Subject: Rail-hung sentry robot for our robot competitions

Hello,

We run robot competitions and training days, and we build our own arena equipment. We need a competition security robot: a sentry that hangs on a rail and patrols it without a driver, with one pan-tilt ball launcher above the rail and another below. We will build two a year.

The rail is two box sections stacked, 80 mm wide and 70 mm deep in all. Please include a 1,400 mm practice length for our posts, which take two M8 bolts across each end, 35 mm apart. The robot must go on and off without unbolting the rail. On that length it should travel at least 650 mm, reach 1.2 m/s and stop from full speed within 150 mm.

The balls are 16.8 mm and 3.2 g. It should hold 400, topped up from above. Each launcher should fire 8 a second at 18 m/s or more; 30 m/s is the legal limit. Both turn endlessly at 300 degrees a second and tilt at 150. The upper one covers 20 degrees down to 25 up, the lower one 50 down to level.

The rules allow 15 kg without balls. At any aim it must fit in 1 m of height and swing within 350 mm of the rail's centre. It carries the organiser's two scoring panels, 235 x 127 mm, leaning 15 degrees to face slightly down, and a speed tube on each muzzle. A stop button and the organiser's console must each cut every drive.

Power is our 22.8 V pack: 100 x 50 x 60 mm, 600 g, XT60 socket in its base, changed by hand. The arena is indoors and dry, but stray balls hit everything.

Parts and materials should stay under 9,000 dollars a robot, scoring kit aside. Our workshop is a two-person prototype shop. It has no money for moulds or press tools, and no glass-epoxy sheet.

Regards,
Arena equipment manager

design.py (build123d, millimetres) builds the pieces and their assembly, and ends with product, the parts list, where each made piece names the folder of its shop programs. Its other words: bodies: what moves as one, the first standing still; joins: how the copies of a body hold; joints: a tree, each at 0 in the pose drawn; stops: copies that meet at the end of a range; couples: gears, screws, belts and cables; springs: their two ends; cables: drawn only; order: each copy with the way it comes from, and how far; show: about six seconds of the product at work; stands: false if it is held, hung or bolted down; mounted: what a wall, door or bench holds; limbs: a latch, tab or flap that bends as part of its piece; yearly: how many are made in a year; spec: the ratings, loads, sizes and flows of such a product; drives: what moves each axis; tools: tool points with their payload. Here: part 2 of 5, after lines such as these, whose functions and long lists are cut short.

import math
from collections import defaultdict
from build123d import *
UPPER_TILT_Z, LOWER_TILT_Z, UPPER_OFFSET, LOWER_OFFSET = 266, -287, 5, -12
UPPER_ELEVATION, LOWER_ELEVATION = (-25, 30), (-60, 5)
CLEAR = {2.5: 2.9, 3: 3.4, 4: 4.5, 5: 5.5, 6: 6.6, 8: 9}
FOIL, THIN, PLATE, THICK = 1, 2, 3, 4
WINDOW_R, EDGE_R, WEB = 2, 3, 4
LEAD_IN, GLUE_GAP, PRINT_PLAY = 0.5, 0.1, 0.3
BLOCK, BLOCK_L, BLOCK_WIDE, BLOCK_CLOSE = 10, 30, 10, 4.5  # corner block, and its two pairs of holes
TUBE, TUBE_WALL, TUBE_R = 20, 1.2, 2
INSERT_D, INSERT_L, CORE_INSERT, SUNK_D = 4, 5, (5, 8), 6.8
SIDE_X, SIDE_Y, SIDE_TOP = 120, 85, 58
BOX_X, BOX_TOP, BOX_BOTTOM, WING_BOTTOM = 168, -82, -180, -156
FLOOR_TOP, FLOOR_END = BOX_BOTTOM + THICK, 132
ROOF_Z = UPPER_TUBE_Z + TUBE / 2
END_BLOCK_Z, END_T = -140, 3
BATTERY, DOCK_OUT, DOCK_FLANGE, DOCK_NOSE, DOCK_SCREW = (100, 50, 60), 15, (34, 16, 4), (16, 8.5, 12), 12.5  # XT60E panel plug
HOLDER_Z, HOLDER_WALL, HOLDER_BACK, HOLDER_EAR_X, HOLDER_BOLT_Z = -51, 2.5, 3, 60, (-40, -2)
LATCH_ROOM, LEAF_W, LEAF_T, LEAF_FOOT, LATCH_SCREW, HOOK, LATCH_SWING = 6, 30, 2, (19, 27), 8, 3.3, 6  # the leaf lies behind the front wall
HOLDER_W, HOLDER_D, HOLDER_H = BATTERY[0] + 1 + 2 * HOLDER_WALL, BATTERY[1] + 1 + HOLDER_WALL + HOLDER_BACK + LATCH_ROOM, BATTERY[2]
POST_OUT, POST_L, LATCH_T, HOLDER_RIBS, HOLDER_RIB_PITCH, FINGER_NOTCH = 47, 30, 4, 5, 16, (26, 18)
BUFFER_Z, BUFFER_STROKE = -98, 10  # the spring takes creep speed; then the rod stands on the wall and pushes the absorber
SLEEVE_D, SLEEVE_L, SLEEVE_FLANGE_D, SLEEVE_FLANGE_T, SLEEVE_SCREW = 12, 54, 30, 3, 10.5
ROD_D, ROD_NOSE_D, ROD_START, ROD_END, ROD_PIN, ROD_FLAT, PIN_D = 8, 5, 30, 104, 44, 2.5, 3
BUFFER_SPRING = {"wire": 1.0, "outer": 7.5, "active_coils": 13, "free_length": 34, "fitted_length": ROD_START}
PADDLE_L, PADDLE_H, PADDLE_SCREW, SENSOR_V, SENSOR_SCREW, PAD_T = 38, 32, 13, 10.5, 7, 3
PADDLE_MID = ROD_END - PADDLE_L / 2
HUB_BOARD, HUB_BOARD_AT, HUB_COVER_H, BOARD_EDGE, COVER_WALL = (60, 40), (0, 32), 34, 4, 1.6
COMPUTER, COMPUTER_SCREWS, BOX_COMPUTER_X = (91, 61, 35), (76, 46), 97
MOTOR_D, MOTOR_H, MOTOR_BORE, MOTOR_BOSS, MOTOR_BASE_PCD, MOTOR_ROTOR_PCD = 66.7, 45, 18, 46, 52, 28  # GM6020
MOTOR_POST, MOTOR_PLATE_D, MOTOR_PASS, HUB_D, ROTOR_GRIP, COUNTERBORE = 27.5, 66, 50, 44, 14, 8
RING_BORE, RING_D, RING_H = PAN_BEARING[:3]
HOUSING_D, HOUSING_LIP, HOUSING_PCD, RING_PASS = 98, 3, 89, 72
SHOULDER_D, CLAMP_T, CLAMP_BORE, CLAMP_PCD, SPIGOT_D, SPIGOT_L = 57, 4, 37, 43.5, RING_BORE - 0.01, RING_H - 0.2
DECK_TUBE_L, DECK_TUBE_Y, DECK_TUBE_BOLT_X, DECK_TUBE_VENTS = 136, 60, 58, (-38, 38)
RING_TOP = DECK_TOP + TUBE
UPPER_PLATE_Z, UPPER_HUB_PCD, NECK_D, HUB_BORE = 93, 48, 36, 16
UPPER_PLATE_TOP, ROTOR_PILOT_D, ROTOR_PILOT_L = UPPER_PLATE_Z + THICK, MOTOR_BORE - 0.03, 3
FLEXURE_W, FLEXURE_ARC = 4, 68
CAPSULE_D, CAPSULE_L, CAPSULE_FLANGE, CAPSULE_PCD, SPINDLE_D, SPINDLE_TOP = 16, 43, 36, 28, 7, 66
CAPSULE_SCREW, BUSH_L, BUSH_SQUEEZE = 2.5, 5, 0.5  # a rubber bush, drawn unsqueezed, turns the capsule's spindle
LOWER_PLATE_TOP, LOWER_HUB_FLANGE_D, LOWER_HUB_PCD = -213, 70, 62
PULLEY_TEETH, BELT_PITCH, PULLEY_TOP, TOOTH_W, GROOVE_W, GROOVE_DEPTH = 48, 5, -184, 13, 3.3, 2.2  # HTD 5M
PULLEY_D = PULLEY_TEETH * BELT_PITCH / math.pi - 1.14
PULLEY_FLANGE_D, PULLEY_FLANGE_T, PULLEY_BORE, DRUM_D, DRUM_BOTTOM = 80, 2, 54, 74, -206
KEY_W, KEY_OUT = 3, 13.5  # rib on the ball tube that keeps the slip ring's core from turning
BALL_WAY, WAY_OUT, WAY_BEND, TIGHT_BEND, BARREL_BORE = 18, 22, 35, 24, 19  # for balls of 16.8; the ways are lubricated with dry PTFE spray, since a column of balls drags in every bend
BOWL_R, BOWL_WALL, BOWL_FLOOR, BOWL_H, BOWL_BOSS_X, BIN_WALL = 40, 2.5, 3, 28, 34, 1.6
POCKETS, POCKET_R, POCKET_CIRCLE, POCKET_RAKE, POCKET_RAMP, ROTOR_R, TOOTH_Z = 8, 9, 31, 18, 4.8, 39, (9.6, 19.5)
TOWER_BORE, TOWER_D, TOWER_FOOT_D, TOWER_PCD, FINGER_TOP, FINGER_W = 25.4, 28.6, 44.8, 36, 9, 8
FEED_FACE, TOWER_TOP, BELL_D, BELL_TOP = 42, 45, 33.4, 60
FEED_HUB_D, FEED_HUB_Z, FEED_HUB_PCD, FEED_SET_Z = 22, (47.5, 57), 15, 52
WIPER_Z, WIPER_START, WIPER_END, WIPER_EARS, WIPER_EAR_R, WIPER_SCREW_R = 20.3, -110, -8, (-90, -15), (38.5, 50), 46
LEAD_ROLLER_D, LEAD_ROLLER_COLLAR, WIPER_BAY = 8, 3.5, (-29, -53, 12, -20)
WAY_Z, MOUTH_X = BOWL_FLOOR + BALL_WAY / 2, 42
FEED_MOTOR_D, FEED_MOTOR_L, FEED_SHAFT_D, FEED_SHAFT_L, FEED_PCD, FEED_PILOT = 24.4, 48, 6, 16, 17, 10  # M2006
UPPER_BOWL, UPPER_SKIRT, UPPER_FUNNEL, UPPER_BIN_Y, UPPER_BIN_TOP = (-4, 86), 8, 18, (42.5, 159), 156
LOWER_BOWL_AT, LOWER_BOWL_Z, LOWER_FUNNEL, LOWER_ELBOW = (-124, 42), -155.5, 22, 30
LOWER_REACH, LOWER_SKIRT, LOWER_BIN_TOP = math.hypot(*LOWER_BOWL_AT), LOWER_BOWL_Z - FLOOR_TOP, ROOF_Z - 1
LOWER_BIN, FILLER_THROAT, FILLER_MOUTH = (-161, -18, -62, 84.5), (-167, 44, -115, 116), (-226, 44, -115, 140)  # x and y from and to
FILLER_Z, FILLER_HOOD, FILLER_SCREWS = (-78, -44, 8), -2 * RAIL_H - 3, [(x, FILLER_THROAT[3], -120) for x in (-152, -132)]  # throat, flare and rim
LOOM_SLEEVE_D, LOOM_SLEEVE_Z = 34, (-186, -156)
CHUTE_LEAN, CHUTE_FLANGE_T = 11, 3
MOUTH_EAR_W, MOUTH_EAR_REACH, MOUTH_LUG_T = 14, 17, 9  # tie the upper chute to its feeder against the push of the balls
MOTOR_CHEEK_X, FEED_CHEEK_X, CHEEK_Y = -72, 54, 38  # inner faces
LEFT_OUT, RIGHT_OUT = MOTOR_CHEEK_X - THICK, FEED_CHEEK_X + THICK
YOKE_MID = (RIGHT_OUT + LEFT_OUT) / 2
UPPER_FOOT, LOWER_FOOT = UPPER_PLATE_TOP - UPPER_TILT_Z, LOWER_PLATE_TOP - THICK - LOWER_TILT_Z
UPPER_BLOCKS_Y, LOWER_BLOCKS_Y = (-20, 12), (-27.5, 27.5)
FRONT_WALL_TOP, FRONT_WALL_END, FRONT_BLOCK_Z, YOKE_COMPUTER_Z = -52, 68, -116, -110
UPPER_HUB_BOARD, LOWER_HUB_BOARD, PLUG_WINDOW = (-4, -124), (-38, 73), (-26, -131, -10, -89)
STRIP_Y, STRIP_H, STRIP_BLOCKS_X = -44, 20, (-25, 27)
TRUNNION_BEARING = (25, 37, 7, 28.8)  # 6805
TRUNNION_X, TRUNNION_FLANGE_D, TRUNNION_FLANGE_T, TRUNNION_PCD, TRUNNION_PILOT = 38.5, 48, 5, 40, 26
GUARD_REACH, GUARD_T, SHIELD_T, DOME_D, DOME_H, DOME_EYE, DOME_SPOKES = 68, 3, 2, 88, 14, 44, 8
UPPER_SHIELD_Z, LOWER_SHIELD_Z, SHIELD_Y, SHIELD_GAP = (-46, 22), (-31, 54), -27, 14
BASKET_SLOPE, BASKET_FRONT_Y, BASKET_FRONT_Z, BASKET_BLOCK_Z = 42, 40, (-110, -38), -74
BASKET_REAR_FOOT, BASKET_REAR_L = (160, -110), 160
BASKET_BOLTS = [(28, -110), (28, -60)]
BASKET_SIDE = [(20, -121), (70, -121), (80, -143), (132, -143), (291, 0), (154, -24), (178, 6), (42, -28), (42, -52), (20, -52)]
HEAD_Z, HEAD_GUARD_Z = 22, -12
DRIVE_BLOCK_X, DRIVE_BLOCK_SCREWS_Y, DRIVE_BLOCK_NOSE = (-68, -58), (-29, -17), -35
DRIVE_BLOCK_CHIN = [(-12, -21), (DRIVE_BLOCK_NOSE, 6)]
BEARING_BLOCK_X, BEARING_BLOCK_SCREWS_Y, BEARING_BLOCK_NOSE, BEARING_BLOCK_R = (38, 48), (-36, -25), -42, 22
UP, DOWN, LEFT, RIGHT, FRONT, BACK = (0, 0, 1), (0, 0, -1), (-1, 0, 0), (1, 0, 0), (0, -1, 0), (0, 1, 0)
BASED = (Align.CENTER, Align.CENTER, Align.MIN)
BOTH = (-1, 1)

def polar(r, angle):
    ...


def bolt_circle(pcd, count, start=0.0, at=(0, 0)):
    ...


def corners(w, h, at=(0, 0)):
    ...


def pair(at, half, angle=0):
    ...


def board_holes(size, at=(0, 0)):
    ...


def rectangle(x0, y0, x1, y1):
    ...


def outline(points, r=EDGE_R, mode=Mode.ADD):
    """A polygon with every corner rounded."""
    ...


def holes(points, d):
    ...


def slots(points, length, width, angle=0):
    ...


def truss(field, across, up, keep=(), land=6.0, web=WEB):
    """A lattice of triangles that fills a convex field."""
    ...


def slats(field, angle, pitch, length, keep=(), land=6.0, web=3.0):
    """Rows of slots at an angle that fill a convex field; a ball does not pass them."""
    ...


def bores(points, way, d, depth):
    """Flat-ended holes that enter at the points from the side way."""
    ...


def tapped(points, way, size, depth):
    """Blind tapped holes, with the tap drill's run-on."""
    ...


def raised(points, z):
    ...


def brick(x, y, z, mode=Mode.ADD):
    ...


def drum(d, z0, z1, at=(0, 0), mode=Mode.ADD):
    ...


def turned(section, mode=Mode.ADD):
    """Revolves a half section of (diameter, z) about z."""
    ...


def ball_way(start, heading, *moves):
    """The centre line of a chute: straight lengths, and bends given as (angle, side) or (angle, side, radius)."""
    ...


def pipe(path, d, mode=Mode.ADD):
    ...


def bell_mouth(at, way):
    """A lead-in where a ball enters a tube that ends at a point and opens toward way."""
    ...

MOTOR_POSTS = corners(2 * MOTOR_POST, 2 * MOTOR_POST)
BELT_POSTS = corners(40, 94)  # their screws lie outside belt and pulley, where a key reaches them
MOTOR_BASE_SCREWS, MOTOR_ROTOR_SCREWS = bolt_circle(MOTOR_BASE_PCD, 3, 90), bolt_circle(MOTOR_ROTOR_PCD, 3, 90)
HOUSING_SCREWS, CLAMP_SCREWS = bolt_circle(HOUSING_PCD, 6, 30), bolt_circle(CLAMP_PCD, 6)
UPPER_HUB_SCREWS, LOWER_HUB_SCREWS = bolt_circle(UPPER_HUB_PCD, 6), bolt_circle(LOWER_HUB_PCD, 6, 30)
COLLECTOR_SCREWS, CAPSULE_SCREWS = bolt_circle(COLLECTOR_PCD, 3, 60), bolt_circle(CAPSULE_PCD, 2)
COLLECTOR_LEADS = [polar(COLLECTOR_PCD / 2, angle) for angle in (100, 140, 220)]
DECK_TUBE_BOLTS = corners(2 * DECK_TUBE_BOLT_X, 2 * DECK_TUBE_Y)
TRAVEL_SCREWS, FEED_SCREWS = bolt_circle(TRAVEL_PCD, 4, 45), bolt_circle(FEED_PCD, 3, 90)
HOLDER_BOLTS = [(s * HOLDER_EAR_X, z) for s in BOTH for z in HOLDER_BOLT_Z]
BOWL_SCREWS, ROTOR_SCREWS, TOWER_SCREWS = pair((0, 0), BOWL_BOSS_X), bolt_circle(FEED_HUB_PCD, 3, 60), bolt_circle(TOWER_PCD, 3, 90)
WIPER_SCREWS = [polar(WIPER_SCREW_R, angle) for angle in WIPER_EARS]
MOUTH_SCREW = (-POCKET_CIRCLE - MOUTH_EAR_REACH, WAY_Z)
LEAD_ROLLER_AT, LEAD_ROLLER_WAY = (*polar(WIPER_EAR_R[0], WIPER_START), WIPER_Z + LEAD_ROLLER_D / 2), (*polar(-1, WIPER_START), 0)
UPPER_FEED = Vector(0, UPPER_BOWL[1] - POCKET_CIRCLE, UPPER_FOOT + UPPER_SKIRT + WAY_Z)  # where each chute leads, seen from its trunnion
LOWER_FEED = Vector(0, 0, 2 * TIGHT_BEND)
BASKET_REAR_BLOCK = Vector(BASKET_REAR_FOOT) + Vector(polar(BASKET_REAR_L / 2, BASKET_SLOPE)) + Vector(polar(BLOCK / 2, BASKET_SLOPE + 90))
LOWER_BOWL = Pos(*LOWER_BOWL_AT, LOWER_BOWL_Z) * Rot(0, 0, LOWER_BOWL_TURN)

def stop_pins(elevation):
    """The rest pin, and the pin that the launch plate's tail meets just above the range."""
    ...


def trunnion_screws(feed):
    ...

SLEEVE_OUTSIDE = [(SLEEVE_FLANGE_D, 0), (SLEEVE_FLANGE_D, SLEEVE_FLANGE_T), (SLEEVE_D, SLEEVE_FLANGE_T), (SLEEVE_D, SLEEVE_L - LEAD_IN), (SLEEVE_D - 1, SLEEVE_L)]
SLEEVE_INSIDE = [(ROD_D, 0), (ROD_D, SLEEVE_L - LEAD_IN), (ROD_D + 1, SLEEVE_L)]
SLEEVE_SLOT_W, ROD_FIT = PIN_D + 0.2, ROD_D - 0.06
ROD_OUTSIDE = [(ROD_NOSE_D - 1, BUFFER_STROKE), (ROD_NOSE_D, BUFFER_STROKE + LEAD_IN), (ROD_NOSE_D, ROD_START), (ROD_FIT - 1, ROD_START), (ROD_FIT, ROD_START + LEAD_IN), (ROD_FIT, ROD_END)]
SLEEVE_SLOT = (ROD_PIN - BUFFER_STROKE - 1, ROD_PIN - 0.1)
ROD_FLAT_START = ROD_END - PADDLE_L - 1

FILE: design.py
def make_buffer_sleeve():
    with BuildPart() as sleeve:
        turned(SLEEVE_OUTSIDE + SLEEVE_INSIDE[::-1])
        bores(raised(pair((0, 0), SLEEVE_SCREW), SLEEVE_FLANGE_T), UP, CLEAR[3], SLEEVE_FLANGE_T)
        with BuildSketch(Plane.YZ):
            with Locations((0, sum(SLEEVE_SLOT) / 2)):
                SlotCenterToCenter(SLEEVE_SLOT[1] - SLEEVE_SLOT[0], SLEEVE_SLOT_W, rotation=90)
        extrude(amount=SLEEVE_D, both=True, mode=Mode.SUBTRACT)
    return sleeve.part


def make_buffer_rod():
    with BuildPart() as rod:
        turned([(0, BUFFER_STROKE), *ROD_OUTSIDE, (0, ROD_END)])
        brick((ROD_FLAT, ROD_D), (-ROD_D, ROD_D), (ROD_FLAT_START, ROD_END), Mode.SUBTRACT)
        bores([(ROD_D / 2, 0, ROD_PIN)], RIGHT, PIN_D - 0.02, ROD_D)
        bores([(ROD_FLAT, 0, PADDLE_MID + s * PADDLE_SCREW) for s in BOTH], RIGHT, 3, ROD_D)
    return rod.part


def make_buffer_spring():
    with BuildPart() as spring:
        drum(BUFFER_SPRING["outer"], 0, ROD_START)
        drum(BUFFER_SPRING["outer"] - 2 * BUFFER_SPRING["wire"], 0, ROD_START, mode=Mode.SUBTRACT)
    return spring.part


def make_paddle():
    with BuildPart() as paddle:
        with BuildSketch():
            RectangleRounded(PADDLE_L, PADDLE_H, EDGE_R)
            holes(pair((0, 0), PADDLE_SCREW) + corners(2 * SENSOR_SCREW, 2 * SENSOR_V), CLEAR[3])
        extrude(amount=THIN)
    return paddle.part


# ================================================================ battery holder
LEAF_Y, LATCH_SCREWS = HOLDER_WALL + LATCH_ROOM - HOLDER_D - PRINT_PLAY, [(s * LATCH_SCREW, HOLDER_WALL - HOLDER_D, sum(LEAF_FOOT) / 2) for s in BOTH]
DOCK_SCREWS = pair((0, -DOCK_OUT), DOCK_SCREW)


def make_battery_holder():
    """Ribbed sleeve with a finger notch in each end; its back lies on y = 0."""
    half, inner, ear, front = HOLDER_W / 2, HOLDER_W / 2 - HOLDER_WALL, HOLDER_EAR_X + 5, HOLDER_WALL - HOLDER_D
    with BuildPart() as holder:
        brick((-half, half), (-HOLDER_D, 0), (0, HOLDER_H))
        chamfer(holder.edges().filter_by(Axis.Z).group_by(Axis.Y)[0], 2)
        brick((-ear, ear), (-HOLDER_BACK, 0), (4, HOLDER_H - 5))
        brick((-ear, ear), (-POST_OUT - 6, -POST_OUT + 6), (POST_L, POST_L + 7))
        brick((-inner, inner), (-HOLDER_BACK, 0), (-THIN - 3, 0))
        brick((-inner, inner), (-HOLDER_BACK - 3, 0), (-THIN - 3, -THIN))  # a ledge under the tray
        with BuildSketch(Plane.XZ.offset(HOLDER_D)):
            with Locations((0, 36)):
                RectangleRounded(HOLDER_RIBS * HOLDER_RIB_PITCH + 8, 26, EDGE_R)
            slots([((k - (HOLDER_RIBS - 1) / 2) * HOLDER_RIB_PITCH, 44) for k in range(HOLDER_RIBS)], 34, HOLDER_RIB_PITCH - 4, 90)
        extrude(amount=3)
        brick((-inner, inner), (front, -HOLDER_BACK), (0, HOLDER_H), Mode.SUBTRACT)
        for x in (-40, -19, 19, 40):
            brick((x - 1, x + 1), (front, front + LATCH_ROOM), (0 if abs(x) > 34 else LEAF_FOOT[0], HOLDER_H - 1))
        for plane, z, size in ((Plane.XZ.offset(-front), 12, (68, 14)), (Plane.XZ, 29, (76, 40))):
            with BuildSketch(plane):
                with Locations((0, z)):
                    RectangleRounded(*size, EDGE_R)
            extrude(amount=HOLDER_BACK, mode=Mode.SUBTRACT)
        with BuildSketch(Plane.YZ):
            with Locations((-HOLDER_BACK - BATTERY[1] / 2, HOLDER_H)):
                RectangleRounded(FINGER_NOTCH[0], 2 * FINGER_NOTCH[1], 8)
        extrude(amount=half, both=True, mode=Mode.SUBTRACT)
        bores([(x, 0, z - HOLDER_Z) for x, z in HOLDER_BOLTS], BACK, CLEAR[3], HOLDER_BACK)
        bores([(s * HOLDER_EAR_X, -POST_OUT, POST_L + 7) for s in BOTH], UP, CLEAR[3], 7)
        bores(LATCH_SCREWS, BACK, CLEAR[3], HOLDER_WALL)
        bores([(x, -HOLDER_D, z) for x, _, z in LATCH_SCREWS], BACK, 6.5, 3)
    return holder.part


def make_battery_tray():
    with BuildPart() as tray:
        with BuildSketch():
            outline(rectangle(-HOLDER_EAR_X - 6, -HOLDER_D, HOLDER_EAR_X + 6, -HOLDER_BACK - 0.5))
            holes(pair((0, -POST_OUT), HOLDER_EAR_X) + DOCK_SCREWS, CLEAR[3])
            slots([(0, -DOCK_OUT)], DOCK_NOSE[0], DOCK_NOSE[1])
            truss(rectangle(-50, 8 - HOLDER_D, 50, -28), 4, 1, web=5)
            slots(pair((0, -DOCK_OUT - 1), 40), 38, 14)
        extrude(amount=THIN)
    return tray.part


def make_battery_latch():
    """A hook on a leaf spring: the pack pushes it aside going in, and a thumb on the pad pulls it off, with 8 N."""
    half, hook, bar, front = HOLDER_W / 2 - 3, HOLDER_H + PRINT_PLAY, HOLDER_H + 1.5, -HOLDER_D - 0.5
    top = bar + LATCH_T
    with BuildPart() as latch:
        with BuildSketch(Plane.YZ) as side:
            Polygon((LEAF_Y, LEAF_FOOT[0]), (LEAF_Y, hook), (LEAF_Y + HOOK, hook), (LEAF_Y + HOOK, hook + 0.8), (LEAF_Y, top + 1), (LEAF_Y - LEAF_T, top + 1),
                    (LEAF_Y - LEAF_T, LEAF_FOOT[1]), (HOLDER_WALL - HOLDER_D, LEAF_FOOT[1]), (HOLDER_WALL - HOLDER_D, LEAF_FOOT[0]), align=None)
            fillet(side.vertices().sort_by_distance((LEAF_Y - LEAF_T, LEAF_FOOT[1], 0))[0], LEAF_T)
        extrude(amount=LEAF_W / 2, both=True)
        brick((-half, half), (front - 3, LEAF_Y), (bar, top))
        brick((-half, half), (front - 3, front), (bar - 6, bar))
        brick((-9, 9), (front - 6, front), (bar - 9, top + 4))
        bores(LATCH_SCREWS, FRONT, INSERT_D, LATCH_ROOM)
    return latch.part


# ================================================================ pan joints
HOUSING_H, RING_SEAT = RING_H + HOUSING_LIP - 0.1, RING_D + 0.02  # the outer ring stands proud, so that the screws clamp it
HOUSING_OUTSIDE = [(HOUSING_D - 1, 0), (HOUSING_D, LEAD_IN), (HOUSING_D, HOUSING_H - LEAD_IN), (HOUSING_D - 1, HOUSING_H)]
HOUSING_INSIDE = [(RING_PASS, 0), (RING_PASS, HOUSING_LIP), (RING_SEAT, HOUSING_LIP), (RING_SEAT, HOUSING_H - LEAD_IN), (RING_SEAT + 1, HOUSING_H)]


def make_pan_housing():
    with BuildPart() as housing:
        turned(HOUSING_OUTSIDE + HOUSING_INSIDE[::-1])
        bores(raised(HOUSING_SCREWS, HOUSING_H), UP, 3, HOUSING_H)
    return housing.part


CLAMP_OUTSIDE = [(SHOULDER_D - 1, 0), (SHOULDER_D, LEAD_IN), (SHOULDER_D, CLAMP_T - LEAD_IN), (SHOULDER_D - 1, CLAMP_T)]
CLAMP_INSIDE = [(CLAMP_BORE, 0), (CLAMP_BORE, CLAMP_T - LEAD_IN), (CLAMP_BORE + 1, CLAMP_T)]


def make_clamp_ring():
    with BuildPart() as ring:
        turned(CLAMP_OUTSIDE + CLAMP_INSIDE[::-1])
        bores(raised(CLAMP_SCREWS, CLAMP_T), UP, CLEAR[3], CLAMP_T)
    return ring.part


# both hubs have z = 0 at the shoulder that the ring stands on, and the spigot toward +z
HUB_THREAD, SPINDLE_SEAT = 7.5, SPINDLE_D + 1
SPIGOT = [(SHOULDER_D, 0), (SPIGOT_D, 0), (SPIGOT_D, SPIGOT_L - LEAD_IN), (SPIGOT_D - 1, SPIGOT_L)]
UPPER_HUB_BACK, UPPER_HUB_END, UPPER_HUB_WEB = RING_TOP - UPPER_PLATE_Z, RING_TOP - SIDE_TOP, RING_TOP - SPINDLE_TOP + BUSH_L
UPPER_HUB_TIP = UPPER_HUB_END + ROTOR_PILOT_L  # a pilot centres the rotor on the hub
UPPER_HUB_OUTSIDE = [(SHOULDER_D - 1, UPPER_HUB_BACK), (SHOULDER_D, UPPER_HUB_BACK + LEAD_IN), *SPIGOT,
                     (NECK_D, SPIGOT_L), (NECK_D, UPPER_HUB_END - LEAD_IN), (NECK_D - 1, UPPER_HUB_END),
                     (ROTOR_PILOT_D, UPPER_HUB_END), (ROTOR_PILOT_D, UPPER_HUB_TIP - LEAD_IN), (ROTOR_PILOT_D - 1, UPPER_HUB_TIP)]
UPPER_HUB_INSIDE = [(HUB_BORE + 1, UPPER_HUB_BACK), (HUB_BORE, UPPER_HUB_BACK + LEAD_IN), (HUB_BORE, UPPER_HUB_WEB), (SPINDLE_SEAT, UPPER_HUB_WEB), (SPINDLE_SEAT, UPPER_HUB_TIP)]


def make_upper_hub():
    motor = [(x, -y) for x, y in MOTOR_ROTOR_SCREWS]
    with BuildPart() as hub:
        turned(UPPER_HUB_OUTSIDE + UPPER_HUB_INSIDE[::-1])
        tapped(raised(CLAMP_SCREWS, SPIGOT_L), UP, 3, HUB_THREAD)
        tapped(raised(UPPER_HUB_SCREWS, UPPER_HUB_BACK), DOWN, 3, HUB_THREAD)
        bores(raised(motor, UPPER_HUB_END), UP, CLEAR[4], ROTOR_GRIP)
        bores(raised(motor, UPPER_HUB_BACK), DOWN, COUNTERBORE, UPPER_HUB_END - ROTOR_GRIP - UPPER_HUB_BACK)
    return hub.part


LOWER_HUB_FACE, LOWER_HUB_PILOT = PULLEY_TOP + FOIL - FLOOR_TOP, PULLEY_BORE - 0.05
LOWER_HUB_OUTSIDE = [(LOWER_HUB_PILOT - 1, LOWER_HUB_FACE - 3), (LOWER_HUB_PILOT, LOWER_HUB_FACE - 2.5), (LOWER_HUB_PILOT, LOWER_HUB_FACE),
                     (LOWER_HUB_FLANGE_D, LOWER_HUB_FACE), (LOWER_HUB_FLANGE_D, -2), (SHOULDER_D, -2), *SPIGOT]
LOWER_HUB_INSIDE = [(NECK_D, LOWER_HUB_FACE - 3), (NECK_D, SPIGOT_L - LEAD_IN), (NECK_D + 1, SPIGOT_L)]


def make_lower_hub():
    with BuildPart() as hub:
        turned(LOWER_HUB_OUTSIDE + LOWER_HUB_INSIDE[::-1])
        tapped(raised(CLAMP_SCREWS, SPIGOT_L), UP, 3, HUB_THREAD)
        bores(raised(LOWER_HUB_SCREWS, LOWER_HUB_FACE), DOWN, 3, -2 - LOWER_HUB_FACE)
    return hub.part


# both pulleys have z = 0 at the top of their teeth
TOOTHED_RIM = [(PULLEY_FLANGE_D, -TOOTH_W - PULLEY_FLANGE_T), (PULLEY_FLANGE_D, -TOOTH_W), (PULLEY_D, -TOOTH_W), (PULLEY_D, 0)]
GROOVE_CENTRE = PULLEY_D / 2 - GROOVE_DEPTH + GROOVE_W / 2
PAN_PULLEY_END, DRUM_END, DRUM_HUB = LOWER_PLATE_TOP - PULLEY_TOP, DRUM_BOTTOM - PULLEY_TOP, FLOOR_TOP - PULLEY_TOP
PAN_PULLEY_OUTSIDE = [(LOWER_HUB_FLANGE_D - 1, PAN_PULLEY_END), (LOWER_HUB_FLANGE_D, PAN_PULLEY_END + LEAD_IN), (LOWER_HUB_FLANGE_D, TOOTHED_RIM[0][1]), *TOOTHED_RIM]
PAN_PULLEY_INSIDE = [(PULLEY_BORE, PAN_PULLEY_END), (PULLEY_BORE, -LEAD_IN), (PULLEY_BORE + 1, 0)]
# the pan pulley guides the belt; the motor pulley has no flange, so that the belt slips over its drum
MOTOR_PULLEY_OUTSIDE = [(DRUM_D - 1, DRUM_END), (DRUM_D, DRUM_END + LEAD_IN), (DRUM_D, -TOOTH_W - 3), (PULLEY_D, -TOOTH_W - 2), (PULLEY_D, 0),
                        (HUB_D - 4, 0), (HUB_D - 4, DRUM_HUB - LEAD_IN), (HUB_D - 5, DRUM_HUB)]
MOTOR_PULLEY_INSIDE = [(DRUM_D - 9, DRUM_END), (DRUM_D - 10, DRUM_END + LEAD_IN), (DRUM_D - 10, DRUM_HUB - ROTOR_GRIP), (MOTOR_BORE, DRUM_HUB - ROTOR_GRIP), (MOTOR_BORE, DRUM_HUB)]


def belt_grooves():
    with BuildSketch() as grooves:
        with PolarLocations(GROOVE_CENTRE + GROOVE_DEPTH, PULLEY_TEETH):
            SlotCenterToCenter(2 * GROOVE_DEPTH, GROOVE_W)
    return grooves.sketch


def make_pan_pulley():
    grooves = belt_grooves()
    with BuildPart() as pulley:
        turned(PAN_PULLEY_OUTSIDE + PAN_PULLEY_INSIDE[::-1])
        extrude(grooves, -TOOTH_W, mode=Mode.SUBTRACT)
        bores(raised(LOWER_HUB_SCREWS, 0), UP, CLEAR[3], -PAN_PULLEY_END)
    return pulley.part


def make_belt_flange():
    with BuildPart() as flange:
        with BuildSketch():
            Circle(PULLEY_FLANGE_D / 2)
            holes([(0, 0)], PULLEY_BORE + 0.2)
            holes(LOWER_HUB_SCREWS, CLEAR[3])
        extrude(amount=FOIL)
    return flange.part


def make_motor_pulley():
    grooves = belt_grooves()
    with BuildPart() as pulley:
        turned(MOTOR_PULLEY_OUTSIDE + MOTOR_PULLEY_INSIDE[::-1])
        extrude(grooves, -TOOTH_W, mode=Mode.SUBTRACT)
        bores(raised([(x, -y) for x, y in MOTOR_ROTOR_SCREWS], DRUM_HUB), UP, CLEAR[4], ROTOR_GRIP)
    return pulley.part


def make_bearing_plate():
    with BuildPart() as plate:
        with BuildSketch():
            RectangleRounded(DECK_TUBE_L, 2 * DECK_TUBE_Y + TUBE, 6)
            holes([(0, 0)], RING_PASS)
            holes(HOUSING_SCREWS, CLEAR[3])
            holes(DECK_TUBE_BOLTS, CLEAR[4])
            slots(pair((0, 0), 58), 70, 9, 90)
        extrude(amount=THICK)
    return plate.part


def motor_plate(posts):
    with BuildPart() as plate:
        with BuildSketch() as blank:
            Circle(MOTOR_PLATE_D / 2)
            for x, y in posts[2:]:
                SlotCenterToCenter(2 * math.hypot(x, y), 11, rotation=math.degrees(math.atan2(y, x)))
            fillet([v for v in blank.vertices() if abs(math.hypot(v.X, v.Y) - MOTOR_PLATE_D / 2) < 0.01 and abs(v.Y) > 1], 4)
            holes(posts + MOTOR_BASE_SCREWS, CLEAR[4])
            holes([(0, 0)], MOTOR_BORE)
            holes(bolt_circle(48, 3, 30), 10)
        extrude(amount=PLATE)
    return plate.part


def make_motor_plate():
    return motor_plate(MOTOR_POSTS)


def make_belt_motor_plate():
    return motor_plate(BELT_POSTS)


def make_pan_motor_plate():
    """The stator hangs on four curved arms: stiff in turning, but they give along the axis, so the motor follows the pan bearing."""
    r = math.hypot(MOTOR_POST, MOTOR_POST)
    with BuildPart() as plate:
        with BuildSketch():
            Circle(MOTOR_PLATE_D / 2 - 2)
            with Locations(*MOTOR_POSTS):
                Circle(5)
            for angle in range(45, 360, 90):
                SlotArc(Edge.make_circle(r, start_angle=angle, end_angle=angle + FLEXURE_ARC), FLEXURE_W)
                with Locations(polar(r - 4, angle + FLEXURE_ARC + 2)):
                    SlotCenterToCenter(7, 6, rotation=angle + FLEXURE_ARC + 2)
            holes(MOTOR_POSTS + MOTOR_BASE_SCREWS, CLEAR[4])
            holes([(0, 0)], MOTOR_BORE)
            holes(bolt_circle(46, 3, 30), 9)
            holes(CAPSULE_SCREWS, CAPSULE_SCREW)
        extrude(amount=PLATE)
    return plate.part


# ================================================================ feeders
def feeder_bowl(skirt):
    """Bowl and screw bosses; its underside is z = 0 and the balls leave toward +x."""
    drum(2 * (BOWL_R + BOWL_WALL), -skirt, BOWL_H)
    for at in WIPER_SCREWS:
        drum(12, WAY_Z - 1, BOWL_H, at)


def hollow_bowl(skirt, top):
    drum(2 * BOWL_R, BOWL_FLOOR, top, mode=Mode.SUBTRACT)
    drum(2 * BOWL_R, -skirt, 0, mode=Mode.SUBTRACT)
    for s in BOTH:
        brick((s * (BOWL_BOSS_X - 5), s * (BOWL_R + 1)), (-5, 5), (-skirt, 0))
    bores([(0, 0, BOWL_FLOOR)], UP, TOWER_BORE, BOWL_FLOOR)
    bores(raised(TOWER_SCREWS, 0), DOWN, CLEAR[3], BOWL_FLOOR)
    extrude(wiper_ears(PRINT_PLAY), 14, mode=Mode.SUBTRACT)
    bores(raised(WIPER_SCREWS, WIPER_Z), UP, INSERT_D, INSERT_L + 2)
    bores(raised(BOWL_SCREWS, -skirt), DOWN, INSERT_D, INSERT_L + 2)
    for angle in (45, 135, 225):  # air for the motor, and a way for its lead
        with Locations(Rot(0, 0, angle)):
            with Locations((BOWL_R, 0, -skirt)):
                Box(12, 22, skirt - 1, align=BASED, mode=Mode.SUBTRACT)


def wiper_ears(play):
    """The wiper's two ears, which lie in the bowl's rim; the first reaches on to carry the roller."""
    near, far = WIPER_EAR_R
    with BuildSketch(Plane.XY.offset(WIPER_Z), mode=Mode.PRIVATE) as ears:
        for angle in (WIPER_START, (WIPER_START + WIPER_EARS[0]) / 2, *WIPER_EARS):
            with Locations(polar((near + far) / 2, angle)):
                Rectangle(far - near + 2 * play, 9 + 2 * play, rotation=angle)
    return ears.sketch


def bin_section(field, wall):
    outline(rectangle(field[0] + wall, field[1] + wall, field[2] - wall, field[3] - wall), 8 - wall)


def upper_bin(top, wall):
    """The bin under the basket, with a bay for the wiper's ears."""
    with BuildPart() as plan:
        with BuildSketch():
            bin_section((LEFT_OUT + 0.5 - UPPER_BOWL[0], UPPER_BIN_Y[0] - UPPER_BOWL[1], RIGHT_OUT - 0.5 - UPPER_BOWL[0], UPPER_BIN_Y[1] - UPPER_BOWL[1]), wall)
            bin_section(WIPER_BAY, wall)
        extrude(amount=top)
    return plan.part


def funnel(plan, slope, top, wall):
    """A bin with a conical floor that runs into the bowl; with a wall, the room inside it."""
    far, rim = 400, BOWL_H - (0 if wall else 2)
    with BuildPart() as bin_:
        add(plan)
        rise = (far / 2 - BOWL_R) * math.tan(math.radians(slope))
        turned([(0, rim), (2 * BOWL_R, rim), (far, rim + rise), (far, top + rise), (0, top + rise)], Mode.INTERSECT)
    return bin_.part


def mouth_ear(x, y, z):
    """The ear in front of a ball tube that ends at this point."""
    with BuildSketch(Plane.YZ.offset(x)) as ear:
        with Locations((y - MOUTH_EAR_REACH / 2, z)):
            SlotCenterToCenter(MOUTH_EAR_REACH, MOUTH_EAR_W)
    return ear.sketch


def make_upper_hopper():
    top = UPPER_BIN_TOP - UPPER_PLATE_TOP - UPPER_SKIRT
    shell, room = (funnel(upper_bin(top, wall), UPPER_FUNNEL, top, wall) for wall in (0, BIN_WALL))
    with BuildPart() as hopper:
        feeder_bowl(UPPER_SKIRT)
        add(shell)
        pipe(ball_way((0, -POCKET_CIRCLE, WAY_Z), RIGHT, MOUTH_X), WAY_OUT)
        extrude(mouth_ear(MOUTH_X, -POCKET_CIRCLE, WAY_Z), -MOUTH_LUG_T)
        add(room, mode=Mode.SUBTRACT)
        hollow_bowl(UPPER_SKIRT, top)
        pipe(ball_way((0, 0.1 - POCKET_CIRCLE, WAY_Z), RIGHT, MOUTH_X), BALL_WAY - 0.1, Mode.SUBTRACT)
        bores([(MOUTH_X, *MOUTH_SCREW)], RIGHT, INSERT_D, INSERT_L + 2)
    return hopper.part


def lower_bin(wall):
    """The bin round the bowl, and the throat that reaches out behind the rail; in the carriage's sizes."""
    with BuildPart() as bin_:
        with BuildSketch(Plane.XY.offset(LOWER_BOWL_Z)):
            bin_section(LOWER_BIN, wall)
            bin_section((FILLER_THROAT[0], 18, *FILLER_THROAT[2:]), wall)
        extrude(amount=LOWER_BIN_TOP - LOWER_BOWL_Z)
    return LOWER_BOWL.inverse() * bin_.part


def make_lower_hopper():
    """Bin, bowl, and the elbow that leads the balls down the pan axis inside a sleeve for the fixed leads."""
    top, axis = LOWER_BIN_TOP - LOWER_BOWL_Z, (math.sqrt(LOWER_REACH ** 2 - POCKET_CIRCLE ** 2), -POCKET_CIRCLE)
    shell, room = (funnel(lower_bin(wall), LOWER_FUNNEL, top, wall) for wall in (0, BIN_WALL))
    core, sleeve, carriage = LOWER_PLATE_TOP - LOWER_BOWL_Z, [z - LOWER_BOWL_Z for z in LOOM_SLEEVE_Z], LOWER_BOWL.inverse()
    way = ball_way((8, -POCKET_CIRCLE, WAY_Z), RIGHT, axis[0] - LOWER_ELBOW - 8, (90, DOWN, LOWER_ELBOW), WAY_Z - LOWER_ELBOW - core + THICK - 0.5)
    with BuildPart() as hopper:
        drum(LOOM_SLEEVE_D, *sleeve, axis)
        drum(LOOM_SLEEVE_D - 2.4, *sleeve, axis, Mode.SUBTRACT)
        for reach, z in ((KEY_OUT, (core + 8, sleeve[1])), (LOOM_SLEEVE_D / 2 - 0.5, sleeve)):
            brick((axis[0] - reach, axis[0]), (axis[1] - KEY_W / 2, axis[1] + KEY_W / 2), z)
        feeder_bowl(LOWER_SKIRT)
        add(shell)
        with Locations(carriage):
            for x, y, z in FILLER_SCREWS:
                brick((x - 5, x + 5), (y - 10, y), (z - 5, z + 13))
            bores(FILLER_SCREWS, BACK, INSERT_D, INSERT_L + 2)
        add(room, mode=Mode.SUBTRACT)
        pipe(way, WAY_OUT)
        hollow_bowl(LOWER_SKIRT, BELL_TOP)
        pipe(way, BALL_WAY - 0.1, Mode.SUBTRACT)
        with Locations(carriage):  # room for the corner block and the rear frame tubes; the upper tube closes the bin there
            brick((-BOX_X, 0), (SIDE_Y - TUBE - 0.5, SIDE_Y + 1), (BOX_BOTTOM, LOWER_BOWL_Z), Mode.SUBTRACT)
            brick((-BOX_X, BLOCK + 0.5 - BOX_X), (SIDE_Y - BLOCK - 0.5, SIDE_Y + PLATE), (BOX_BOTTOM, END_BLOCK_Z + BLOCK_L / 2 + 0.3), Mode.SUBTRACT)
            brick((FILLER_THROAT[2] + 0.1, 0), (SIDE_Y - TUBE - 3, SIDE_Y + 1), (ROOF_Z - TUBE - 0.5, 0), Mode.SUBTRACT)
    return hopper.part


def make_filler():
    """Funnel and magazine behind the rail, in the carriage's sizes. Its foot is the bin's lid: two screws free it, and off the rail it lifts out."""
    x0, y0, x1, y1 = FILLER_THROAT
    with BuildPart() as filler:
        brick((x0, x1), (LOWER_BIN[1] - 1, y0 + 8), (LOWER_BIN_TOP, LOWER_BIN_TOP + THIN))
        brick((FILLER_SCREWS[0][0] - 5, FILLER_SCREWS[1][0] + 5), (y1, y1 + PLATE), (FILLER_SCREWS[0][2] - 5, FILLER_Z[0]))
        for wall, mode in ((0, Mode.ADD), (BIN_WALL, Mode.SUBTRACT)):
            for field, z in zip((FILLER_THROAT, FILLER_THROAT, FILLER_MOUTH, FILLER_MOUTH), (LOWER_BIN_TOP, *FILLER_Z)):
                with BuildSketch(Plane.XY.offset(z)):
                    bin_section(field, wall)
            loft(ruled=True, mode=mode)
            with BuildSketch(Plane.YZ.offset(x0 + wall)):  # a hood under the rail lets the balls over the rotor's bell
                Polygon((y0 + 9, LOWER_BIN_TOP), (y0 + 9, FILLER_HOOD - wall), (22, FILLER_HOOD - wall), (3 * wall - 8, LOWER_BIN_TOP), align=None)
            extrude(amount=x1 - x0 - 2 * wall, mode=mode)
        bores(FILLER_SCREWS, FRONT, CLEAR[3], PLATE)
    return filler.part

def make_feeder_tower():
    """Holds the motor in the middle of the bowl; the finger on its foot peels the balls out of their pockets."""
    lane = -TOWER_FOOT_D / 2
    with BuildPart() as tower:
        brick((0, BOWL_R), (lane, lane + FINGER_W), (BOWL_FLOOR, FINGER_TOP))
        drum(2 * (BOWL_R - PRINT_PLAY), 0, FINGER_TOP, mode=Mode.INTERSECT)
        turned([(TOWER_BORE, BOWL_FLOOR), (TOWER_FOOT_D, BOWL_FLOOR), (TOWER_FOOT_D, FINGER_TOP), (TOWER_D, FINGER_TOP), (TOWER_D, TOWER_TOP),
                (FEED_PILOT + PRINT_PLAY, TOWER_TOP), (FEED_PILOT + PRINT_PLAY, FEED_FACE), (TOWER_BORE, FEED_FACE)])
        bores(raised(FEED_SCREWS, TOWER_TOP), UP, CLEAR[3], TOWER_TOP - FEED_FACE)
        bores(raised(TOWER_SCREWS, BOWL_FLOOR), DOWN, INSERT_D, FINGER_TOP - BOWL_FLOOR)
    return tower.part


def make_feed_rotor():
    """A bell over the tower, with teeth that end level with the top of a ball: the front is an involute that pushes along the outlet, the back slopes into the next pocket."""
    (low, high), inside, seat = TOOTH_Z, TOWER_D + 1, FEED_HUB_D + PRINT_PLAY
    with BuildPart() as pocket:
        with BuildSketch(Plane.XY.offset(low)) as plan:
            with Locations(Vector(POCKET_CIRCLE, 0) + Vector(polar(POCKET_R, -POCKET_RAKE))):
                SlotCenterToCenter(2 * POCKET_R, 2 * POCKET_R, rotation=-POCKET_RAKE)
            SlotArc(Edge.make_three_point_arc(*[Vector(POCKET_CIRCLE, POCKET_CIRCLE * math.radians(a)).rotate(Axis.Z, -a) for a in (0, 40, 70)]), 2 * POCKET_R - 0.1)
        extrude(amount=high - low)
        ramp = Vector(*polar(POCKET_RAMP, 90 - POCKET_RAKE / 2), high - low)
        extrude(plan.sketch, ramp.length, dir=ramp.normalized())
    with BuildPart() as rotor:
        turned([(inside, low), (2 * ROTOR_R, low), (2 * ROTOR_R, high), (2 * (POCKET_CIRCLE - POCKET_R) - 1, high), (BELL_D, high + 6), (BELL_D, FEED_HUB_Z[0] + 2),
                (seat + 3, BELL_TOP), (FEED_SHAFT_D + 1, BELL_TOP), (FEED_SHAFT_D + 1, FEED_HUB_Z[1]), (seat, FEED_HUB_Z[1]), (seat, FEED_HUB_Z[0] + 3), (inside, FEED_HUB_Z[0] - 1)])
        with Locations(*[Rot(0, 0, 360 * k / POCKETS) for k in range(POCKETS)]):
            add(pocket.part, mode=Mode.SUBTRACT)
        bores(raised(ROTOR_SCREWS, BELL_TOP), UP, CLEAR[3], BELL_TOP - FEED_HUB_Z[1])
    return rotor.part


FEED_HUB_OUTSIDE = [(FEED_HUB_D - 1, FEED_HUB_Z[0]), (FEED_HUB_D, FEED_HUB_Z[0] + LEAD_IN), (FEED_HUB_D, FEED_HUB_Z[1] - LEAD_IN), (FEED_HUB_D - 1, FEED_HUB_Z[1])]
FEED_HUB_INSIDE = [(FEED_SHAFT_D, FEED_HUB_Z[0]), (FEED_SHAFT_D, FEED_HUB_Z[1] - LEAD_IN), (FEED_SHAFT_D + 1, FEED_HUB_Z[1])]


def make_feed_hub():
    """Takes the motor's torque by a set screw on the flat, and passes it to the rotor through three screws."""
    with BuildPart() as hub:
        turned(FEED_HUB_OUTSIDE + FEED_HUB_INSIDE[::-1])
        bores([(FEED_HUB_D / 2, 0, FEED_SET_Z)], RIGHT, 4, FEED_HUB_D / 2)
        bores(raised(ROTOR_SCREWS, FEED_HUB_Z[1]), UP, 3, FEED_HUB_Z[1] - FEED_HUB_Z[0])
    return hub.part


def make_feeder_wiper():
    """Roof of the outlet. Its leading edge is a roller, on which a ball that is half way into its pocket rolls down or out."""
    with BuildPart() as wiper:
        with BuildSketch(Plane.XZ):
            Polygon((-BOWL_R, WIPER_Z), (BOWL_R, WIPER_Z), (BOWL_R, WIPER_Z + 2), (-BOWL_R, BOWL_H), align=None)
        extrude(amount=BOWL_R)
        with BuildSketch():
            Polygon((0, 0), *[polar(2 * BOWL_R, angle) for angle in (WIPER_START, (WIPER_START + WIPER_END) / 2, WIPER_END)], align=None)
            Circle(BOWL_R - PRINT_PLAY, mode=Mode.INTERSECT)
            Circle(POCKET_CIRCLE - POCKET_R + 1, mode=Mode.SUBTRACT)
            Rectangle(4 * BOWL_R, LEAD_ROLLER_D + 1, rotation=WIPER_START, mode=Mode.SUBTRACT)
        extrude(amount=BOWL_H, mode=Mode.INTERSECT)
        extrude(wiper_ears(0), LEAD_ROLLER_D)
        bores(raised(WIPER_SCREWS, WIPER_Z), DOWN, CLEAR[3], LEAD_ROLLER_D)
        bores([LEAD_ROLLER_AT], LEAD_ROLLER_WAY, INSERT_D, INSERT_L + 2)
    return wiper.part


def chute(feed, way, shield, bend):
    """Ball tube from the trunnion, with its flange and a shield against hits."""
    screws, shield_x = trunnion_screws(feed), RIGHT_OUT + bend + SHIELD_GAP
    with BuildPart() as part:
        with BuildSketch(Plane.YZ.offset(RIGHT_OUT)):
            Circle(TRUNNION_FLANGE_D / 2)
            outline(rectangle(SHIELD_Y, shield[0], -8, shield[1]), 2)
        extrude(amount=CHUTE_FLANGE_T)
        with BuildSketch(Plane.XZ.offset(-SHIELD_Y)):
            outline(rectangle(RIGHT_OUT, shield[0], shield_x, shield[1]), 5)
            slots([(shield_x - 10, sum(shield) / 2 + s * 18) for s in BOTH], 14, 4, 90)
        extrude(amount=-SHIELD_T)
        with BuildSketch(Plane.YZ.offset(shield_x)):
            outline(rectangle(SHIELD_Y, shield[0] + 5, 14, shield[1] - 5), 1)
            holes(screws, 8)
        extrude(amount=-SHIELD_T)
        pipe(way, WAY_OUT)
        pipe(way, BALL_WAY, Mode.SUBTRACT)
        bell_mouth(way @ 1, way % 1)
        bores([(RIGHT_OUT, y, z) for y, z in screws], LEFT, CLEAR[3], CHUTE_FLANGE_T)
    return part.part


def make_upper_chute():
    slant = (UPPER_FEED.length - 2 * WAY_BEND) / math.cos(math.radians(CHUTE_LEAN))
    tail = RIGHT_OUT - slant * math.sin(math.radians(CHUTE_LEAN)) - (UPPER_BOWL[0] + MOUTH_X)
    way = ball_way((RIGHT_OUT, 0, 0), RIGHT, (90 + CHUTE_LEAN, UPPER_FEED), slant, (90 - CHUTE_LEAN, LEFT), tail)
    with BuildPart() as part:
        extrude(mouth_ear(*way @ 1), CHUTE_FLANGE_T)
        bores([way @ 1], LEFT, WAY_OUT - 1, CHUTE_FLANGE_T)
        bores([way @ 1 + Vector(FRONT) * MOUTH_EAR_REACH], LEFT, CLEAR[3], CHUTE_FLANGE_T)
        add(chute(UPPER_FEED, way, UPPER_SHIELD_Z, WAY_BEND))
    return part.part


def make_lower_chute():
    """One U-turn and one quarter turn in a plane: the fewer the bends, the less a column of balls drags."""
    rise = LOWER_FOOT - 0.5 - LOWER_FEED.Z
    way = ball_way((RIGHT_OUT, 0, 0), RIGHT, (90, UP, TIGHT_BEND), (90, LEFT, TIGHT_BEND), RIGHT_OUT + LOWER_OFFSET - rise, (90, UP, rise))
    return chute(LOWER_FEED, way, LOWER_SHIELD_Z, TIGHT_BEND)


# ================================================================ yokes
CHEEK_BLOCKS_X = (MOTOR_CHEEK_X + BLOCK / 2, FEED_CHEEK_X - BLOCK / 2)
UPPER_CHEEK_SCREWS = ([p for y in UPPER_BLOCKS_Y for p in pair((y, UPPER_FOOT + BLOCK / 2), BLOCK_CLOSE)]
                      + pair((BLOCK / 2 - CHEEK_Y, FRONT_BLOCK_Z), BLOCK_CLOSE, 90))
LOWER_CHEEK_SCREWS = [p for y in LOWER_BLOCKS_Y for p in pair((y, LOWER_FOOT - BLOCK / 2), BLOCK_CLOSE)]
UPPER_BOARD_SCREWS = board_holes(HUB_BOARD[::-1], UPPER_HUB_BOARD)


def make_upper_pan_plate():
    blocks = [p for x in CHEEK_BLOCKS_X for y in UPPER_BLOCKS_Y for p in pair((x, y), BLOCK_WIDE, 90)]
    bowl = pair(UPPER_BOWL, BOWL_BOSS_X)
    with BuildPart() as plate:
        with BuildSketch():
            outline([(LEFT_OUT, -CHEEK_Y - PLATE), (FRONT_WALL_END, -CHEEK_Y - PLATE), (FRONT_WALL_END, 10), (RIGHT_OUT, 30), (RIGHT_OUT, 96), (26, 122), (-34, 122), (LEFT_OUT, 90)], 5)
            holes(blocks + bowl + [(x - UPPER_OFFSET, y) for x, y in UPPER_HUB_SCREWS], CLEAR[3])
            holes([(-UPPER_OFFSET, 0)], NECK_D + 2)
            truss(rectangle(-42, 40, 34, 110), 2, 2, [(*p, 8) for p in bowl], web=7)
            slots([(-48, 0)], 56, 14, 90)
        extrude(amount=THICK)
    return plate.part


def make_upper_motor_cheek():
    screws = UPPER_CHEEK_SCREWS + UPPER_BOARD_SCREWS
    with BuildPart() as cheek:
        with BuildSketch():
            outline(rectangle(-CHEEK_Y, UPPER_FOOT, CHEEK_Y, CHEEK_Y), 6)
            holes(MOTOR_POSTS + stop_pins(UPPER_ELEVATION), CLEAR[4])
            holes([(0, 0)], MOTOR_PASS)
            holes(screws, CLEAR[3])
            holes(BASKET_BOLTS, 3)
            truss(rectangle(-31, UPPER_FOOT + 12, 32, -37), 2, 4, screws + BASKET_BOLTS, 5)
        extrude(amount=THICK)
    return cheek.part


def make_upper_feed_cheek():
    with BuildPart() as cheek:
        with BuildSketch():
            outline([(-CHEEK_Y, UPPER_FOOT), (30, UPPER_FOOT), (30, -134), (CHEEK_Y, -120), (CHEEK_Y, 16), (16, CHEEK_Y), (-16, CHEEK_Y), (-CHEEK_Y, 16)], 6)
            holes([(0, 0)], TRUNNION_PILOT + 0.1)
            holes(UPPER_CHEEK_SCREWS + trunnion_screws(UPPER_FEED), CLEAR[3])
            holes(BASKET_BOLTS, 3)
            outline(rectangle(*PLUG_WINDOW), mode=Mode.SUBTRACT)  # for the cameras' plugs
            truss(rectangle(-31, PLUG_WINDOW[3] + WEB, 31, -30), 2, 2, BASKET_BOLTS, 5)
            truss(rectangle(PLUG_WINDOW[2] + WEB, PLUG_WINDOW[1], 23, PLUG_WINDOW[3]), 1, 1)
            truss(rectangle(-31, UPPER_FOOT + 12, 24, PLUG_WINDOW[1] - WEB), 2, 1)
        extrude(amount=THICK)
    return cheek.part


def make_yoke_front():
    screws = corners(*COMPUTER_SCREWS, (YOKE_MID, YOKE_COMPUTER_Z)) + [p for x in CHEEK_BLOCKS_X for p in pair((x, FRONT_BLOCK_Z), BLOCK_WIDE, 90)]
    with BuildPart() as wall:
        with BuildSketch():
            outline(rectangle(LEFT_OUT, UPPER_FOOT, FRONT_WALL_END, FRONT_WALL_TOP))
            holes(screws, CLEAR[3])
            holes([(YOKE_MID + 16 * k, FRONT_WALL_TOP - 10) for k in range(-3, 4)], 9)
            truss(rectangle(LEFT_OUT + 16, UPPER_FOOT + 8, RIGHT_OUT - 16, FRONT_WALL_TOP - 20), 4, 3, screws, web=6)
        extrude(amount=PLATE)
    return wall.part


BASKET_BLOCKS_X = (LEFT_OUT + BLOCK / 2, RIGHT_OUT - BLOCK / 2)


def make_basket_side():
    screws = (BASKET_BOLTS + pair((BASKET_FRONT_Y + THIN + BLOCK / 2, BASKET_BLOCK_Z), BLOCK_CLOSE, 90)
              + pair(tuple(BASKET_REAR_BLOCK)[:2], BLOCK_CLOSE, BASKET_SLOPE))
    with BuildPart() as side:
        with BuildSketch():
            outline(BASKET_SIDE)
            holes(screws, CLEAR[3])
            slats([(84, -137), (128, -137), (270, -10), (154, -30), (56, -42), (56, -112)], BASKET_SLOPE, 12, 46, screws)
            slats([(70, -35), (148, -25), (167, -2), (70, -26)], 50, 19, 120, web=5)
        extrude(amount=PLATE)
    return side.part


def basket_wall(height, block_at, top):
    screws = [p for x in BASKET_BLOCKS_X for p in pair((x, block_at), BLOCK_WIDE, 90)]
    with BuildPart() as wall:
        with BuildSketch():
            outline(rectangle(LEFT_OUT, 0, RIGHT_OUT, height))
            holes(screws, CLEAR[3])
            slats(rectangle(LEFT_OUT + 12, 6, RIGHT_OUT - 12, top - 6), 90, 14, 40, web=WEB)
        extrude(amount=THIN)
    return wall.part


def make_basket_rear():
    return basket_wall(BASKET_REAR_L, BASKET_REAR_L / 2, BASKET_REAR_L)


def make_basket_front():
    """Its top is left whole for the feed driver."""
    return basket_wall(BASKET_FRONT_Z[1] - BASKET_FRONT_Z[0], BASKET_BLOCK_Z - BASKET_FRONT_Z[0], BASKET_BLOCK_Z - BASKET_FRONT_Z[0] + 2)


def make_lower_pan_plate():
    axis = (-LOWER_OFFSET, 0)
    screws = ([p for x in CHEEK_BLOCKS_X for y in LOWER_BLOCKS_Y for p in pair((x, y), BLOCK_WIDE, 90)] + board_holes(HUB_BOARD, LOWER_HUB_BOARD)
              + [p for x in STRIP_BLOCKS_X for p in pair((x, STRIP_Y + BLOCK / 2), BLOCK_WIDE)]
              + [(axis[0] + x, y) for x, y in LOWER_HUB_SCREWS + COLLECTOR_SCREWS])
    with BuildPart() as plate:
        with BuildSketch():
            outline([(LEFT_OUT - 8, STRIP_Y - THIN), (RIGHT_OUT + 28, STRIP_Y - THIN), (RIGHT_OUT + 28, 44), (12, 46), (-4, 96), (LEFT_OUT + 4, 96), (LEFT_OUT - 8, 42)], 6)
            holes(screws, CLEAR[3])
            holes([axis], WAY_OUT + 3)
            holes([(axis[0] + x, y) for x, y in COLLECTOR_LEADS], 8)
            truss(rectangle(-58, -28, -28, 46), 1, 2, web=5)
            truss(rectangle(RIGHT_OUT + 4, -34, RIGHT_OUT + 22, 32), 1, 2)
        extrude(amount=THICK)
    return plate.part


def make_lower_motor_cheek():
    with BuildPart() as cheek:
        with BuildSketch():
            outline(rectangle(-CHEEK_Y, -CHEEK_Y - 2, CHEEK_Y, LOWER_FOOT), 6)
            holes(MOTOR_POSTS + stop_pins(LOWER_ELEVATION), CLEAR[4])
            holes([(0, 0)], MOTOR_PASS)
            holes(LOWER_CHEEK_SCREWS, CLEAR[3])
            truss(rectangle(-31, 37, 31, LOWER_FOOT - 12), 2, 1)
        extrude(amount=THICK)
    return cheek.part


def make_lower_feed_cheek():
    with BuildPart() as cheek:
        with BuildSketch():
            outline([(-CHEEK_Y, LOWER_FOOT), (-CHEEK_Y, 10), (-26, -20), (-12, -31), (12, -31), (26, -20), (CHEEK_Y, 10), (CHEEK_Y, LOWER_FOOT)], 6)
            holes([(0, 0)], TRUNNION_PILOT + 0.1)
            holes(LOWER_CHEEK_SCREWS + trunnion_screws(LOWER_FEED), CLEAR[3])
            slots([(0, LOWER_FOOT)], 2 * (LOWER_FOOT - LOWER_FEED.Z) + WAY_OUT + 2, WAY_OUT + 2, 90)  # the chute passes here
            for s in BOTH:
                truss(rectangle(s * 17, 20, s * 33, LOWER_FOOT - 12), 1, 1)
        extrude(amount=THICK)
    return cheek.part


def make_front_strip():
    with BuildPart() as plate:
        with BuildSketch():
            outline(rectangle(LEFT_OUT, -STRIP_H, RIGHT_OUT, 0))
            holes([p for x in STRIP_BLOCKS_X for p in pair((x, -BLOCK / 2), BLOCK_CLOSE)], CLEAR[3])
            holes([(YOKE_MID + 8 * k, 6 - STRIP_H) for k in range(-7, 8)], CLEAR[4])
        extrude(amount=THIN)
    return plate.part


MOTOR_PLATE_X = LEFT_OUT - MOTOR_H - PLATE


def make_motor_guard():
    """Sloping roof over the lower tilt motor."""
    x0, x1, eave, half = MOTOR_PLATE_X, LEFT_OUT - 3, MOTOR_D / 2 + 2, CHEEK_Y
    with BuildPart() as guard:
        with BuildSketch(Plane.XZ):
            Polygon((x0 - GUARD_T, MOTOR_POST - 6), (x0, MOTOR_POST - 6), (x0, eave), (x1, eave), (x1, GUARD_REACH), (x0 - GUARD_T, eave + 3), align=None)
        extrude(amount=half, both=True)
        brick((x0 + 0.5, x1), (GUARD_T - half, half - GUARD_T), (eave, eave + 1), Mode.SUBTRACT)
        with BuildSketch(Plane.XZ):
            Polygon((x0 + 0.5, eave + 0.5), (x1, eave + 0.5), (x1, GUARD_REACH - 2.5), (x0 + 0.5, eave + 2), align=None)
        extrude(amount=half - GUARD_T, both=True, mode=Mode.SUBTRACT)
        with BuildSketch(Plane.XZ):
            with Locations((x1 - 15, eave + 13)):
                SlotOverall(24, 4.5, rotation=30)
        extrude(amount=half, both=True, mode=Mode.SUBTRACT)
        with BuildSketch(Plane.XY.offset(eave + 1)):
            with Locations(*[((x0 + x1) / 2 + 1, 12 * k) for k in range(-2, 3)]):
                SlotOverall(32, 7)
        extrude(amount=GUARD_REACH, mode=Mode.SUBTRACT)
        bores([(x0, s * MOTOR_POST, MOTOR_POST) for s in BOTH], RIGHT, CLEAR[4], GUARD_T)
        bores([(x0, 0, MOTOR_BASE_PCD / 2 - 1)], RIGHT, 12, GUARD_T)
    return guard.part


def make_motor_dome():
    """Spoked guard over the upper tilt motor; z points away from its plate."""
    r, eye = DOME_D / 2, DOME_EYE / 2
    with BuildPart() as dome:
        with BuildSketch(Plane.XZ):
            with BuildLine():
                ThreePointArc((r, -8), (r - 6, DOME_H - 7), (eye, DOME_H))
                Line((eye, DOME_H), (eye, DOME_H - GUARD_T))
                ThreePointArc((eye, DOME_H - GUARD_T), (r - 8.2, DOME_H - 9), (r - GUARD_T, -8))
                Line((r - GUARD_T, -8), (r, -8))
            make_face()
        revolve(axis=Axis.Z)
        with BuildSketch(Plane.XY.offset(GUARD_T)):
            Circle(r)
            Circle(eye + 3, mode=Mode.SUBTRACT)
            with PolarLocations(0, DOME_SPOKES // 2, 180 / DOME_SPOKES, 180):
                Rectangle(DOME_D + 2, WEB, mode=Mode.SUBTRACT)
        extrude(amount=DOME_H, mode=Mode.SUBTRACT)
        for at in MOTOR_POSTS:
            drum(15, -8, GUARD_T, at)
        with BuildSketch():
            Circle(r - GUARD_T - 2)
            with Locations(*MOTOR_POSTS):
                Circle(5.8)
        extrude(amount=-8, mode=Mode.SUBTRACT)
        bores(raised(MOTOR_POSTS, GUARD_T), UP, CLEAR[4], GUARD_T)
    return dome.part


TRUNNION_JOURNAL, TRUNNION_SHOULDER, TRUNNION_SPIGOT = TRUNNION_BEARING[0] - 0.01, BEARING_BLOCK_X[1], TRUNNION_PILOT - 0.02
TRUNNION_OUTSIDE = [(TRUNNION_JOURNAL - 1, TRUNNION_X), (TRUNNION_JOURNAL, TRUNNION_X + LEAD_IN), (TRUNNION_JOURNAL, TRUNNION_SHOULDER), (28, TRUNNION_SHOULDER),
                    (28, FEED_CHEEK_X - TRUNNION_FLANGE_T), (TRUNNION_FLANGE_D, FEED_CHEEK_X - TRUNNION_FLANGE_T), (TRUNNION_FLANGE_D, FEED_CHEEK_X),
                    (TRUNNION_SPIGOT, FEED_CHEEK_X), (TRUNNION_SPIGOT, RIGHT_OUT - 0.7), (TRUNNION_SPIGOT - 1, RIGHT_OUT - 0.2)]
TRUNNION_INSIDE = [(BALL_WAY, TRUNNION_X), (BALL_WAY, RIGHT_OUT - 1.2), (BALL_WAY + 2, RIGHT_OUT - 0.2)]
TRUNNION_TAPS = bolt_circle(TRUNNION_PCD, 3)


def make_trunnion():
    """Hollow stub axle that the balls pass through."""
    with BuildPart() as trunnion:
        turned(TRUNNION_OUTSIDE + TRUNNION_INSIDE[::-1])
        bores(raised(TRUNNION_TAPS, FEED_CHEEK_X), UP, 3, TRUNNION_FLANGE_T)
    return trunnion.part


# ================================================================ heads
DRIVE_BLOCK_T, DRIVE_BLOCK_H = DRIVE_BLOCK_X[1] - DRIVE_BLOCK_X[0], DRIVE_BLOCK_X[1] - LEFT_OUT
BEARING_BLOCK_T = BEARING_BLOCK_X[1] - BEARING_BLOCK_X[0]
DRIVE_BLOCK_TAPS = [(-y, HEAD_Z, DRIVE_BLOCK_T / 2) for y in DRIVE_BLOCK_SCREWS_Y]
DRIVE_HUB_D, HEAD_THREAD = 38, 8.5
LINER_D, LINER_BORE, LINER_L = 17, 14.6, DRIVE_BLOCK_X[1] - MOTOR_PLATE_X + 1
LINER_SEAT = LINER_D + GLUE_GAP


def make_drive_block():
    """Joins the launch plate to the tilt motor's rotor; z points to the motor."""
    with BuildPart() as block:
        with BuildSketch():
            outline([(-12, HEAD_Z), (-21, 10), (-21, -10), (-10, -21), *[(-y, z) for y, z in DRIVE_BLOCK_CHIN], (-DRIVE_BLOCK_NOSE, HEAD_Z)])
        extrude(amount=DRIVE_BLOCK_T)
        drum(DRIVE_HUB_D, DRIVE_BLOCK_T, DRIVE_BLOCK_H)
        bores([(0, 0, DRIVE_BLOCK_H)], UP, LINER_SEAT, DRIVE_BLOCK_H)
        bores(raised(MOTOR_ROTOR_SCREWS, DRIVE_BLOCK_H), UP, CLEAR[4], DRIVE_BLOCK_H)
        bores(raised(MOTOR_ROTOR_SCREWS, 0), DOWN, COUNTERBORE, DRIVE_BLOCK_H - ROTOR_GRIP)
        tapped(DRIVE_BLOCK_TAPS, BACK, 4, HEAD_THREAD)
    return block.part


def make_cable_liner():
    """Smooth tube through the tilt motor, in which the head's leads twist."""
    with BuildPart() as liner:
        drum(LINER_D, 0, LINER_L)
        drum(LINER_BORE, 0, LINER_L, mode=Mode.SUBTRACT)
        fillet(liner.edges().filter_by(GeomType.CIRCLE), LEAD_IN)
    return liner.part


BEARING_BLOCK_TAPS = [(y, HEAD_Z, BEARING_BLOCK_T / 2) for y in BEARING_BLOCK_SCREWS_Y]
